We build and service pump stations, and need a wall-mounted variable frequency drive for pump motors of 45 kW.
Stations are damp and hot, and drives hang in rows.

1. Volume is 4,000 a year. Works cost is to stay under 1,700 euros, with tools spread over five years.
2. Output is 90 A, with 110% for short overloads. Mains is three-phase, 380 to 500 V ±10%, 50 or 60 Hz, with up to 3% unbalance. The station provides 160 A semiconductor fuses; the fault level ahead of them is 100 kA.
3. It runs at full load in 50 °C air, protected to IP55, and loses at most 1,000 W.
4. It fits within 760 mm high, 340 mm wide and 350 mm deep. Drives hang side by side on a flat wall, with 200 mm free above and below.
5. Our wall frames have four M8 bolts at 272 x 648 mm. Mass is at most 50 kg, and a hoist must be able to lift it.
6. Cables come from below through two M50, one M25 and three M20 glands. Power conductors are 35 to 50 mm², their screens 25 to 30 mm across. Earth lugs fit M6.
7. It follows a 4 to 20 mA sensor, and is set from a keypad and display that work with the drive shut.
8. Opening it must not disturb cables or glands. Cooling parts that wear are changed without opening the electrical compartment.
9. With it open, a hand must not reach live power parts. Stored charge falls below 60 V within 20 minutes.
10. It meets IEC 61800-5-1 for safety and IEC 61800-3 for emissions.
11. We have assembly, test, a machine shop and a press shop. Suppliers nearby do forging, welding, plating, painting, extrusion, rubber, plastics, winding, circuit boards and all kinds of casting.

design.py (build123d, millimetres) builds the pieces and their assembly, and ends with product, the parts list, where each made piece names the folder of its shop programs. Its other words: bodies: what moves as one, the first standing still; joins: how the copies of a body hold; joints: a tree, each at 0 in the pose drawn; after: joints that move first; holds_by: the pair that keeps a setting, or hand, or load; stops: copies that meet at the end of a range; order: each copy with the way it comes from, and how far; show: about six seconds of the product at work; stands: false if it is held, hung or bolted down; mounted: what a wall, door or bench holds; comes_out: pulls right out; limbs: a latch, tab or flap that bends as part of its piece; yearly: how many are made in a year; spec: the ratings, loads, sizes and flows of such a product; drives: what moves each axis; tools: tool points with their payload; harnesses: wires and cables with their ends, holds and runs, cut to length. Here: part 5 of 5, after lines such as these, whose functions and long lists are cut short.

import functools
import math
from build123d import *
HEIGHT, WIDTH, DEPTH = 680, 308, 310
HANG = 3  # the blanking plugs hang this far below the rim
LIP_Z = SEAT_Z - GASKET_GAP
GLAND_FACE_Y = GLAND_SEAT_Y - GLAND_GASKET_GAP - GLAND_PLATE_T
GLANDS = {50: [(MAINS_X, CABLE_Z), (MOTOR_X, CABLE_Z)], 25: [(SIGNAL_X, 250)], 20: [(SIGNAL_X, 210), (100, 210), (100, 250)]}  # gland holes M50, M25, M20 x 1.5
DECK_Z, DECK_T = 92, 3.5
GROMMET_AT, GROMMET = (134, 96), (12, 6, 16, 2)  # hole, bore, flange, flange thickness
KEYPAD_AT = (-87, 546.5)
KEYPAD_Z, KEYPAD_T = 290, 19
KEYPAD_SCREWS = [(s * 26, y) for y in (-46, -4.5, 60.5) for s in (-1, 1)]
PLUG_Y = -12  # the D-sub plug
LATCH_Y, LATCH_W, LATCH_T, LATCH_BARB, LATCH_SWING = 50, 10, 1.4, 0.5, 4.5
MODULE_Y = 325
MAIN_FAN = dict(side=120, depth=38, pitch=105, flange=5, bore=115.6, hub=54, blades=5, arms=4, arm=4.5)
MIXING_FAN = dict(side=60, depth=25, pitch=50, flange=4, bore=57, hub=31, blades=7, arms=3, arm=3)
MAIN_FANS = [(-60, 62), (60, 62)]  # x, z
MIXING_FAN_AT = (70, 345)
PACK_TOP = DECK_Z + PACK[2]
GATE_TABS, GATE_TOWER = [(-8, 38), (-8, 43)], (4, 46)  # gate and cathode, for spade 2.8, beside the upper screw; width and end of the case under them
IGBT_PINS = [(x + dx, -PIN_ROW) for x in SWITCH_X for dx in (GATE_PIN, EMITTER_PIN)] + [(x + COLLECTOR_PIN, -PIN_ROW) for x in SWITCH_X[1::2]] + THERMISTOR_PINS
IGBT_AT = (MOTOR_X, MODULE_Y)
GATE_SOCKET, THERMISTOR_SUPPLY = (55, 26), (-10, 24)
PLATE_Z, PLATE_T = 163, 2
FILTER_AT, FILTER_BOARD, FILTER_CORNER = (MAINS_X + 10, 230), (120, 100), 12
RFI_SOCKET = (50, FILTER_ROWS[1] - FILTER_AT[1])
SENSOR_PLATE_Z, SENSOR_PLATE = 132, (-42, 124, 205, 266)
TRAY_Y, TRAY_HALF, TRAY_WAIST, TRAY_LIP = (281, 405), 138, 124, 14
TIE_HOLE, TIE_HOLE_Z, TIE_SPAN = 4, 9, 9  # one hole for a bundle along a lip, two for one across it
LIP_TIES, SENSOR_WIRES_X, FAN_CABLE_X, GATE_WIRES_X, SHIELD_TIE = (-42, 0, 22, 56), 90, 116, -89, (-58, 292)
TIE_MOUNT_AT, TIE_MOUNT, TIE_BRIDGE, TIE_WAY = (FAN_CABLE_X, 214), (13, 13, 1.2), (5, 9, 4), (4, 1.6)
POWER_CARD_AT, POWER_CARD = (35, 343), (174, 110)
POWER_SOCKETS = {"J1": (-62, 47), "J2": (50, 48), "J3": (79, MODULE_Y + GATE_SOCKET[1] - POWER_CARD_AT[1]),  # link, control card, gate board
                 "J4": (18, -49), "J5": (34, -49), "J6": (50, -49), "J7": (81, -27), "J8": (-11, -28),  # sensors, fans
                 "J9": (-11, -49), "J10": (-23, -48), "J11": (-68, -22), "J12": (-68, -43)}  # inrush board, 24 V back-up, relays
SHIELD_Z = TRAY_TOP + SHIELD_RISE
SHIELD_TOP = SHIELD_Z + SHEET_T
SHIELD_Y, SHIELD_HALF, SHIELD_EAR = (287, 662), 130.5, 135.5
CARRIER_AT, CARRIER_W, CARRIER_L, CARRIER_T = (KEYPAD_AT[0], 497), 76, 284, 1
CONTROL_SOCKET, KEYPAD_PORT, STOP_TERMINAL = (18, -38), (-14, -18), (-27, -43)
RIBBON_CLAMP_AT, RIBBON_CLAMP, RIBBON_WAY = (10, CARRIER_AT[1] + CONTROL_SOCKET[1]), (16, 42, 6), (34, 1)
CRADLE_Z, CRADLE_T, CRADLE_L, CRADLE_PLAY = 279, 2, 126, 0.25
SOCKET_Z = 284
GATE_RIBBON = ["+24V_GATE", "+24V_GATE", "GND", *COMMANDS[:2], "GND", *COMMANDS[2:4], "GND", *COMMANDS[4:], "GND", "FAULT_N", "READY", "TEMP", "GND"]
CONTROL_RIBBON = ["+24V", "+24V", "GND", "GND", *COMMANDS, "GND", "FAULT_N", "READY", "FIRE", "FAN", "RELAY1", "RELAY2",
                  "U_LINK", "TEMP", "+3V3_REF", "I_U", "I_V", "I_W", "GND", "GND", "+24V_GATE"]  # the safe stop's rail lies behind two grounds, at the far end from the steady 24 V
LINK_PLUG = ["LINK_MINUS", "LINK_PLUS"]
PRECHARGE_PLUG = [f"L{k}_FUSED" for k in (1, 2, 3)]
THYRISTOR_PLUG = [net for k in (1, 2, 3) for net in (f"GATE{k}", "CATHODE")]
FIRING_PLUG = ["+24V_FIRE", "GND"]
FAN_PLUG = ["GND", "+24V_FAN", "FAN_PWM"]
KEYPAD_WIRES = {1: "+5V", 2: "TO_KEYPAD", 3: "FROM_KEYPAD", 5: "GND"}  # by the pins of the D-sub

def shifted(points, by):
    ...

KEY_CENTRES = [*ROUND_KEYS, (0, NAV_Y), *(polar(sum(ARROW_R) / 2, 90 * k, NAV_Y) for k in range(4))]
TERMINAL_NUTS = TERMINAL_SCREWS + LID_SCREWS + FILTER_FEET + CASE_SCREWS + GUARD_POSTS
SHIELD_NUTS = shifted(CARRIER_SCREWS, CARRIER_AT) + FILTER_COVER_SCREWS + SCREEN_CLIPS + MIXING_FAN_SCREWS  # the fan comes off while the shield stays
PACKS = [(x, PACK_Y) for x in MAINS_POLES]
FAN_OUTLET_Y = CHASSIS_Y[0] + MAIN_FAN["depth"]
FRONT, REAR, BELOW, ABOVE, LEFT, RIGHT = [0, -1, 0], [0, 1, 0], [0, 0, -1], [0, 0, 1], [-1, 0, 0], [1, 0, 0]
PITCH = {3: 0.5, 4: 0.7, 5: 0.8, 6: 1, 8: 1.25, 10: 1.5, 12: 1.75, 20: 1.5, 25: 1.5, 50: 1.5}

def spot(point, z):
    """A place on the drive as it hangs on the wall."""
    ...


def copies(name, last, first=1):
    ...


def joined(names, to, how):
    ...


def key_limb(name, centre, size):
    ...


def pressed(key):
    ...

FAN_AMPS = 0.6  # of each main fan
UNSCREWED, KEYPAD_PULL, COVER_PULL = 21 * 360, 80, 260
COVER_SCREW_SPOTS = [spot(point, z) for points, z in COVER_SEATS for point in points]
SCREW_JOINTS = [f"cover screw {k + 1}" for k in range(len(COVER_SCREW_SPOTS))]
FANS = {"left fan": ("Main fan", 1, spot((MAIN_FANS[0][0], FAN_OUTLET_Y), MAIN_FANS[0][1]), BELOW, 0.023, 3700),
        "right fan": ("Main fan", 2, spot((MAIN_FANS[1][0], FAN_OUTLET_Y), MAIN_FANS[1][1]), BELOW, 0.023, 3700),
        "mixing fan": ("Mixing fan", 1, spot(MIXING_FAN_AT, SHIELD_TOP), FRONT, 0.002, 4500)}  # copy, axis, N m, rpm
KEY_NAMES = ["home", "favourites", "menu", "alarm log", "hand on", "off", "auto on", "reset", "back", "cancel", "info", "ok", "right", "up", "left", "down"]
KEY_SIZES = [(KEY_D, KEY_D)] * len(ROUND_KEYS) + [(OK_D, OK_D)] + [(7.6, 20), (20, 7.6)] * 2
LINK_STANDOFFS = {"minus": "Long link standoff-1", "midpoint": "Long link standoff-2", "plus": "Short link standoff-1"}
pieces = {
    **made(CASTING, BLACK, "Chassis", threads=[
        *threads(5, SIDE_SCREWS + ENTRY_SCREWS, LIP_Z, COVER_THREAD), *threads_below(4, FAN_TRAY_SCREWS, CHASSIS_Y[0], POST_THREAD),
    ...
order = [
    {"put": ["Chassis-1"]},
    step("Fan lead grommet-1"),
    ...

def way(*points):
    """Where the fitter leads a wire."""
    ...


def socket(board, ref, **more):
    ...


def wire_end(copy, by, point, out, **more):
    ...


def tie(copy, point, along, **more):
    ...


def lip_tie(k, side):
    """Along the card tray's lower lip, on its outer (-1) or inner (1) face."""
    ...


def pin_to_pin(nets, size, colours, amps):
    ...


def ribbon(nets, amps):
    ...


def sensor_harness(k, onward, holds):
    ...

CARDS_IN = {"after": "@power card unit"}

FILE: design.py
FAN_COLOURS, FAN_JOINT = ("black", "red", "blue"), (70, GROMMET_AT[1], 64)
FAN_CORES = list(zip(range(1, 7), 2 * FAN_PLUG, ("white", "brown", "green", "yellow", "grey", "pink")))
RIBBON_X, RIBBON_Y = shifted([POWER_SOCKETS["J2"]], POWER_CARD_AT)[0]
STOP_X, STOP_Y = shifted([STOP_TERMINAL], CARRIER_AT)[0]
RFI_X, RFI_Y = shifted([RFI_SOCKET], FILTER_AT)[0]
RIBBON_Z, GATE_RIBBON_Y = SHIELD_TOP + RIBBON_CLAMP[2] / 2, MODULE_Y + GATE_SOCKET[1]

# Supplies, and the cables that carry them
#   Mains 3 x 400 V, 82 A: left terminal, mains bars, filter, rectifier packs. Motor 0 to 400 V, 90 A: IGBT module, sleeves, motor bars, right terminal.
#   The plant's isolator and three 160 A semiconductor fuses stand ahead of the drive; the rating of 100 kA holds only behind them.
#   Earth: two studs, terminal plate, bare posts of the chassis; cover and entry housing by their bare crush stops, gland plate and fan tray by serrated washers.
#   The filter's Y capacitor and surge arrester reach earth through RFI link alone. Its plug is pulled, with the mains off, for IT or corner-earthed mains and for the high-voltage test.
#   Precharge 3 x 400 V, 2 A for a moment: the filter board's fuses, Precharge feed, the inrush board's thermistors and resistors, the cathode wires of Thyristor gates.
#   Link 540 V, 100 A: rectifier bars, choke, link plates, and on them the balancing board's bleeders. Its two 2 A fuses and Link sense, 0.15 A, feed the power card's converter.
#   24 V, 2.5 A from the power card: main fans 2 x 0.6 A by Fan cable and Fan leads, Mixing fan 0.08 A, inrush board 0.1 A by Firing supply, control card 0.6 A by Control ribbon.
#   15 V plus and minus, 0.06 A from the power card: Current sensor U, V and W.
#   24 V, 0.25 A from the control card's safe-stop switch: gate board, by Control ribbon and Gate ribbon, which also carry its commands, faults and temperature.
#   24 V, 0.01 A on terminal 37 keeps that switch closed and lets the commands pass: Safe-stop link, which the installer replaces with the plant's stop circuit.
#   5 V, 0.09 A from the control card: the keypad, by Keypad lead to the socket in the cradle.
harnesses = [
    {"name": "Fan leads", "after": "Fan screw-1",
     "ends": {**{side: wire_end(f"Main fan frame-{k}", "lead", (x, FAN_OUTLET_Y, 96), ABOVE) for k, (side, x) in enumerate((("left", -5), ("right", 5)), 1)},
              "plug": {"by": "Deutsch 6", "at": way(FAN_JOINT)[0], "out": LEFT, "row": ABOVE, "mates": "Fan cable.a"}},
     "holds": {"frame": tie("Main fan frame-2", (MAIN_FANS[1][0] - MAIN_FAN["pitch"] / 2, FAN_OUTLET_Y + 2.5, 119.5), RIGHT)},
     "runs": [["left", 47, *way((-11, 53, 108)), "frame"], ["right", 50, *way((-3, 57, 108)), "frame"], ["frame", 100, *way((34, 58, 98)), "plug"]],
     "wires": [[net, f"{side}.{k}", f"plug.{k + first}", f"AWG22 {colour}", FAN_AMPS] for side, first in (("left", 0), ("right", 3))
               for k, (net, colour) in enumerate(zip(FAN_PLUG, FAN_COLOURS), 1)]},
    {"name": "Fan cable", "after": "Fan lead grommet-1",
     "ends": {"a": {"by": "Deutsch 6", "at": way(FAN_JOINT)[0], "out": RIGHT, "row": ABOVE, "mates": "Fan leads.plug"},
              "jacket": {"by": "strip", "at": spot((FAN_CABLE_X, TRAY_Y[0] - GROMMET[1] / 2), PLATE_Z + TIE_HOLE_Z + 25), "along": FRONT},
              "b": socket("Power card", "J7", fitted_in_place=True, **CARDS_IN)},
     "holds": {"grommet": {"by": "Fan lead grommet-1", "at": spot(GROMMET_AT, DECK_Z + DECK_T / 2), "along": FRONT},
               "mount": tie("Tie mount-1", (*TIE_MOUNT_AT, SENSOR_PLATE_Z + PLATE_T + TIE_BRIDGE[2] + GROMMET[1] / 2), ABOVE, after="Sensor plate screw-1"),
               "lip": tie("Card tray-1", (FAN_CABLE_X, TRAY_Y[0] - GROMMET[1] / 2, PLATE_Z + TIE_HOLE_Z), FRONT, **CARDS_IN)},
     "runs": [["a", 55, "grommet", 148, *way((122, 116, 130)), "mount", 82, "lip", 25, "jacket", 75, "b"]],
     "cables": [{"kind": "6x0.34 cable", "d": GROMMET[1], "from": "a", "to": "jacket", "cores": [[net, str(k), str(k), colour, FAN_AMPS] for k, net, colour in FAN_CORES]}],
     "wires": [[net, f"jacket.{k}", f"b.{k}", f"0.34 mm2 {colour}", FAN_AMPS] for k, net, colour in FAN_CORES]},
    {"name": "Gate ribbon", "after": "Gate board screw-1",
     "ends": {"a": socket("Gate board", "J1", exit=RIGHT), "b": socket("Power card", "J3", exit=RIGHT, **CARDS_IN)},
     "runs": [["a", 95, *way((120, GATE_RIBBON_Y, 126), (127.5, GATE_RIBBON_Y, 162)), "b"]], "cables": ribbon(GATE_RIBBON, 0.13)},
    sensor_harness(0, [55, *way((-6, 278, 160)), "lip", 55, *way((46, 283, 196))], {"lip": lip_tie(2, -1)}),
    sensor_harness(1, [43, *way((40, 278, 160)), "lip", 50, *way((68, 283, 196))], {"lip": lip_tie(3, -1)}),
    sensor_harness(2, [32, "lip", 50, *way((88, 285, 198))], {"lip": tie("Card tray-1", (SENSOR_WIRES_X, TRAY_Y[0] - 2.2, PLATE_Z + TIE_HOLE_Z), FRONT, **CARDS_IN)}),
    {"name": "Thyristor gates", "after": "Rectifier screw-1",
     "ends": {"a": socket("Inrush board", "J2", **CARDS_IN),
              **{f"pack{k}": wire_end(f"Rectifier gate tabs-{k}", "spade 2.8", (x + GATE_TABS[0][0], y + (GATE_TABS[0][1] + GATE_TABS[1][1]) / 2, PACK_TOP - 5), FRONT,
                                      row=ABOVE, pitch=GATE_TABS[1][1] - GATE_TABS[0][1]) for k, (x, y) in enumerate(PACKS, 1)}},
     "holds": {"lip": tie("Card tray-1", (GATE_WIRES_X, TRAY_Y[1] + 3.5, PLATE_Z + TIE_HOLE_Z), REAR, **CARDS_IN)},
     "runs": [["a", 60, *way((GATE_WIRES_X, 401, 206)), "lip"],
              *({"via": ["lip", 60, *way((x, 400, 143)), f"pack{k}"], "cover": "twisted"} for k, x in enumerate((-102, -90, -74), 1))],
     "wires": [[net, f"a.{k + 1}", f"pack{k // 2 + 1}.{k % 2 + 1}", f"AWG22 600 V {('yellow', 'red')[k % 2]}", 0.1] for k, net in enumerate(THYRISTOR_PLUG)]},
    {"name": "Precharge feed", **CARDS_IN,
     "ends": {"a": socket("Filter board", "J1"), "b": socket("Inrush board", "J1", keyed="coding pins")},
     "holds": {"shield": tie("Shield plate-1", (SHIELD_TIE[0], SHIELD_Y[0] + 1.5, SHIELD_Z - 4), LEFT, after="Shield screw-1")},
     "runs": [{"via": ["a", 88, *way((-39, 250, 262), (-39, 276, 248)), "shield", 58, "b"], "cover": "sleeve"}],
     "wires": pin_to_pin(PRECHARGE_PLUG, "0.75 mm2 600 V", ("brown", "black", "grey"), 0.5)},
    {"name": "RFI link", "after": "Filter board screw-1",
     "ends": {end: socket("Filter board", "J2", fitted_in_place=True, keyed="both ends are screwed into one plug") for end in "ab"},
     "runs": [["a", 70, *way((RFI_X - 2, RFI_Y, 270), (RFI_X + 9, RFI_Y, 275), (RFI_X + 13, RFI_Y, 263)), "b"]],
     "wires": [["PE>RFI_RETURN", "a.1", "b.2", "1 mm2 600 V green-yellow", 0.1]]},
    {"name": "Firing supply", **CARDS_IN,
     "ends": {"a": socket("Power card", "J9", keyed="by their lengths"), "b": socket("Inrush board", "J3")},
     "holds": {"near": lip_tie(1, 1), "far": lip_tie(0, 1)},
     "runs": [["a", 42, *way((19, 287, 192)), "near", 44, "far", 65, *way((-56, 292, 186), (-61, 316, 198)), "b"]],
     "wires": pin_to_pin(FIRING_PLUG, "AWG22", ("orange", "black"), 0.1)},
    {"name": "Link sense", **CARDS_IN,
     "ends": {"a": socket("Balancing board", "J1"), "b": socket("Power card", "J1")},
     "runs": [{"via": ["a", 70, "b"], "cover": "sleeve"}],
     "wires": pin_to_pin(LINK_PLUG, "0.75 mm2 1000 V", ("black", "red"), 0.15)},
    {"name": "Control ribbon", **CARDS_IN,
     "ends": {"a": socket("Power card", "J2", exit=BELOW), "b": socket("Control card", "J1", exit=RIGHT, after="@control unit")},
     "holds": {"clamp": {"by": "Ribbon clamp-1", "at": spot(RIBBON_CLAMP_AT, RIBBON_Z), "along": LEFT, "row": ABOVE, "after": "@control unit"}},
     "runs": [{"via": ["a", 212, *way((RIBBON_X, RIBBON_Y - 13, 186), (RIBBON_X, RIBBON_Y - 3, RIBBON_Z), (RIBBON_X, RIBBON_CLAMP_AT[1], RIBBON_Z)), "clamp",
                       82, *way((-20, RIBBON_CLAMP_AT[1], RIBBON_Z), (-45, RIBBON_CLAMP_AT[1], 262)), "b"], "dressed": True}],
     "cables": ribbon(CONTROL_RIBBON, 0.3)},
    {"name": "Mixing fan", "after": "@shield",
     "ends": {"a": wire_end("Mixing fan frame-1", "lead", (MIXING_FAN_AT[0] - MIXING_FAN["side"] / 2, MIXING_FAN_AT[1] - 18, SHIELD_TOP + 2.5), LEFT), "b": socket("Power card", "J8")},
     "runs": [["a", 75, *way((26, 322, 238)), "b"]], "wires": pin_to_pin(FAN_PLUG[:2], "AWG26", FAN_COLOURS, 0.08)},
    {"name": "Safe-stop link", "after": "Control card screw-1",
     "ends": {end: socket("Control card", "J6", fitted_in_place=True, keyed="both ends are screwed into one plug") for end in "ab"},
     "runs": [["a", 46, *way((STOP_X, STOP_Y - 6, 284), (STOP_X, STOP_Y, 290), (STOP_X, STOP_Y + 6, 284)), "b"]],
     "wires": [["+24V_OUT>STOP37", "a.1", "b.2", "0.5 mm2 orange", 0.01]]},
    {"name": "Keypad lead", "after": "Socket screw-1",
     "ends": {"a": socket("Control card", "J2", after="@cradle"),
              "b": wire_end("Keypad socket-1", "solder", (KEYPAD_AT[0], KEYPAD_AT[1] + PLUG_Y, SOCKET_Z - 9), REAR, row=LEFT, pitch=2.77)},
     "runs": [["a", 75, *way((-99, 490, 270), (-90, 520, 262)), "b"]],
     "wires": [[net, f"a.{k}", f"b.{pin}", f"AWG26 {colour}", 0.09] for k, ((pin, net), colour) in enumerate(zip(KEYPAD_WIRES.items(), ("red", "white", "green", "black")), 1)]},
]

product = {
    "name": "Wall-mounted variable frequency drive for pumps, 45 kW, IP55",
    "yearly": 4000,
    "pieces": pieces,
    "bodies": {
        "chassis": ["Chassis-1"],
        **{fan: [f"{name} rotor-{k}"] for fan, (name, k, *_) in FANS.items()},
        "cover": ["Cover-1", "Cover gasket-1", "Upper trim-1", "Lower trim-1"],
        **{joint: [f"Cover screw-{k + 1}"] for k, joint in enumerate(SCREW_JOINTS)},
        "keypad": ["Keypad front shell-1", "Keypad rear shell-1", "Display window-1", "Display-1", "Key mat-1", "Keypad board-1", "Keypad plug-1",
                   "Keypad gasket-1", *copies("Light pipe", 10), *copies("Keypad screw", len(KEYPAD_SCREWS))],
    },
    "joins": [
        *joined(["Cover gasket-1", "Upper trim-1", "Lower trim-1"], "Cover-1", "glue"),
        ["Entry gasket-1", "Entry housing-1", "glue"],
        ["Display window-1", "Keypad front shell-1", "glue"],
        *joined(copies("Light pipe", 10), "Keypad front shell-1", "glue"),
        *joined(["Display-1", "Keypad plug-1"], "Keypad board-1", "solder"),  # by pins and tails that are left out
        *joined(copies("IGBT module pin", len(IGBT_PINS)), "Gate board-1", "solder"),
        *joined(copies("Filter stirrup", 6), "Filter board-1", "solder"),
        ["Keypad cradle-1", "Control carrier-1", "snap"],
        ["Filter core-1", "Filter case-1", "glue"],
        ["Link film-1", "Link minus plate-1", "glue"],  # self-adhesive
        *joined(["Choke thermal pad-1", "Capacitor thermal pad-1", "Choke liner-1"], "Chassis-1", "glue"),  # self-adhesive
        ["Ribbon clamp-1", "Shield plate-1", "glue"],
        ["Tie mount-1", "Sensor plate-1", "glue"],
        *joined(copies("Gap spacer", 2), "Choke core-1", "glue"),  # the choke is varnished as a whole
        *joined(copies("Gap spacer", 2), "Choke yoke-1", "glue"),
        *joined(copies("Bobbin", 2), "Choke core-1", "glue"),
        *(join for k in (1, 2) for join in (
            *joined([f"Bobbin-{k}", f"Coil cheek-{k}"], f"Choke winding-{k}", "glue"), *joined([f"Start lead-{k}", f"Finish lead-{k}"], f"Choke winding-{k}", "weld"),
            [f"Start lead nut-{k}", f"Start lead-{k}", "press"], [f"Finish lead nut-{k}", f"Finish lead-{k}", "press"])),
        *([standoff, f"Link {pole} plate-1", "press"] for pole, standoff in LINK_STANDOFFS.items()),
        *joined(copies("Sensor plate nut", 6), "Sensor plate-1", "press"),
        *joined(copies("Terminal plate nut", len(TERMINAL_NUTS)) + copies("Earth stud", 2), "Terminal plate-1", "press"),
        *joined(copies("Saddle nut", 4), "Screen clamp plate-1", "press"),
        *joined(copies("Shield nut", len(SHIELD_NUTS)), "Shield plate-1", "press"),
        *joined(copies("Card standoff", 10), "Card tray-1", "press"),
        *joined(copies("Control standoff", 6), "Control carrier-1", "press"),
    ],
    "joints": [
        *({"name": fan, "type": "hinge", "on": "chassis", "moves": fan, "at": at, "axis": axis} for fan, (_, _, at, axis, *_) in FANS.items()),
        {"name": "keypad", "type": "slide", "on": "chassis", "moves": "keypad", "at": spot(KEYPAD_AT, KEYPAD_Z), "axis": FRONT, "range": [0, KEYPAD_PULL], "comes_out": True,
         "holds_by": ["Keypad cradle-1", "Keypad rear shell-1"], "after": {"lower latch": LATCH_SWING, "upper latch": LATCH_SWING}},  # the pull itself bends them
        *({"name": joint, "type": "screw", "on": "chassis", "moves": joint, "at": at, "axis": FRONT, "pitch": PITCH[5], "range": [0, UNSCREWED], "comes_out": True}
          for joint, at in zip(SCREW_JOINTS, COVER_SCREW_SPOTS)),
        {"name": "cover", "type": "slide", "on": "chassis", "moves": "cover", "at": spot((0, HEIGHT / 2), LIP_Z), "axis": FRONT, "range": [0, COVER_PULL], "comes_out": True,
         "after": dict.fromkeys(SCREW_JOINTS, UNSCREWED)},
    ],
    "stops": [{"joint": "keypad", "at": 0, "between": ["Keypad rear shell-1", "Keypad cradle-1"]}, {"joint": "cover", "at": 0, "between": ["Cover-1", "Chassis-1"]}],
    "limbs": [
        *({"name": f"{name} latch", "of": "Keypad cradle-1", "box": [[-LATCH_W, s * LATCH_Y - 3, CRADLE_T], [LATCH_W, s * LATCH_Y + 3, KEYPAD_T]],
           "at": spot((KEYPAD_AT[0], KEYPAD_AT[1] + s * (LATCH_Y - LATCH_T / 2)), CRADLE_Z + CRADLE_T), "axis": [s, 0, 0], "range": [0, LATCH_SWING]}
          for name, s in (("lower", -1), ("upper", 1))),
        *map(key_limb, KEY_NAMES, KEY_CENTRES, KEY_SIZES),
    ],
    "drives": [{"joint": fan, "by": [f"{name} frame-{k}", f"{name} rotor-{k}"], "rated": torque, "peak": 2 * torque, "speed": 6 * rpm, "brake": False}
               for fan, (name, k, _, _, torque, rpm) in FANS.items()],
    "order": order,
    "harnesses": harnesses,
    "show": [
        {"light": True, "seconds": 0.5},
        *pressed("hand on key"), *pressed("up key"),
        {"move": dict.fromkeys(FANS, 1800), "seconds": 2, "steady": True},
        *pressed("off key"),
        {"move": dict.fromkeys(SCREW_JOINTS, UNSCREWED), "seconds": 0.9},
        {"move": {"cover": COVER_PULL}, "seconds": 1.3},
        {"move": {"lower latch": LATCH_SWING, "upper latch": LATCH_SWING}, "seconds": 0.2},
        {"move": {"keypad": KEYPAD_PULL}, "seconds": 0.6},
    ],
    "stands": False,
    "mounted": ["Chassis-1"],
    "spec": {
        "size": [WIDTH, DEPTH, HEIGHT + HANG], "grams": 41000,
        "volts": 400, "amps": 90, "hz": 50, "watts": 45000, "ka": 100, "bil_kv": 6, "watts_lost": 900, "cooling": "AF", "ip": "IP55", "ambient": 50,
        "mates": [
            *(["Gland plate-1", f"gland hole M{d}", spot((x, GLAND_FACE_Y), z), BELOW] for d in GLANDS for x, z in GLANDS[d]),
            *([copy, "stud M6"] for copy in copies("Earth stud", 2)),
            ["Heat sink-1", "sink 20", spot(PACKS[1], DECK_Z), FRONT], ["Heat sink-1", "sink 17", spot(IGBT_AT, DECK_Z), FRONT],
            ["Chassis-1", "holes 272 x 648"],  # open slots below and keyholes above
        ],
        # With the cover off, the keypad stands free on its cradle and is gripped by its flanks; both latches ramp off
        "swap": {"pull": FRONT, "grip": "Keypad front shell-1", "release": "cover", "live": False, "tools": True},
    },
}
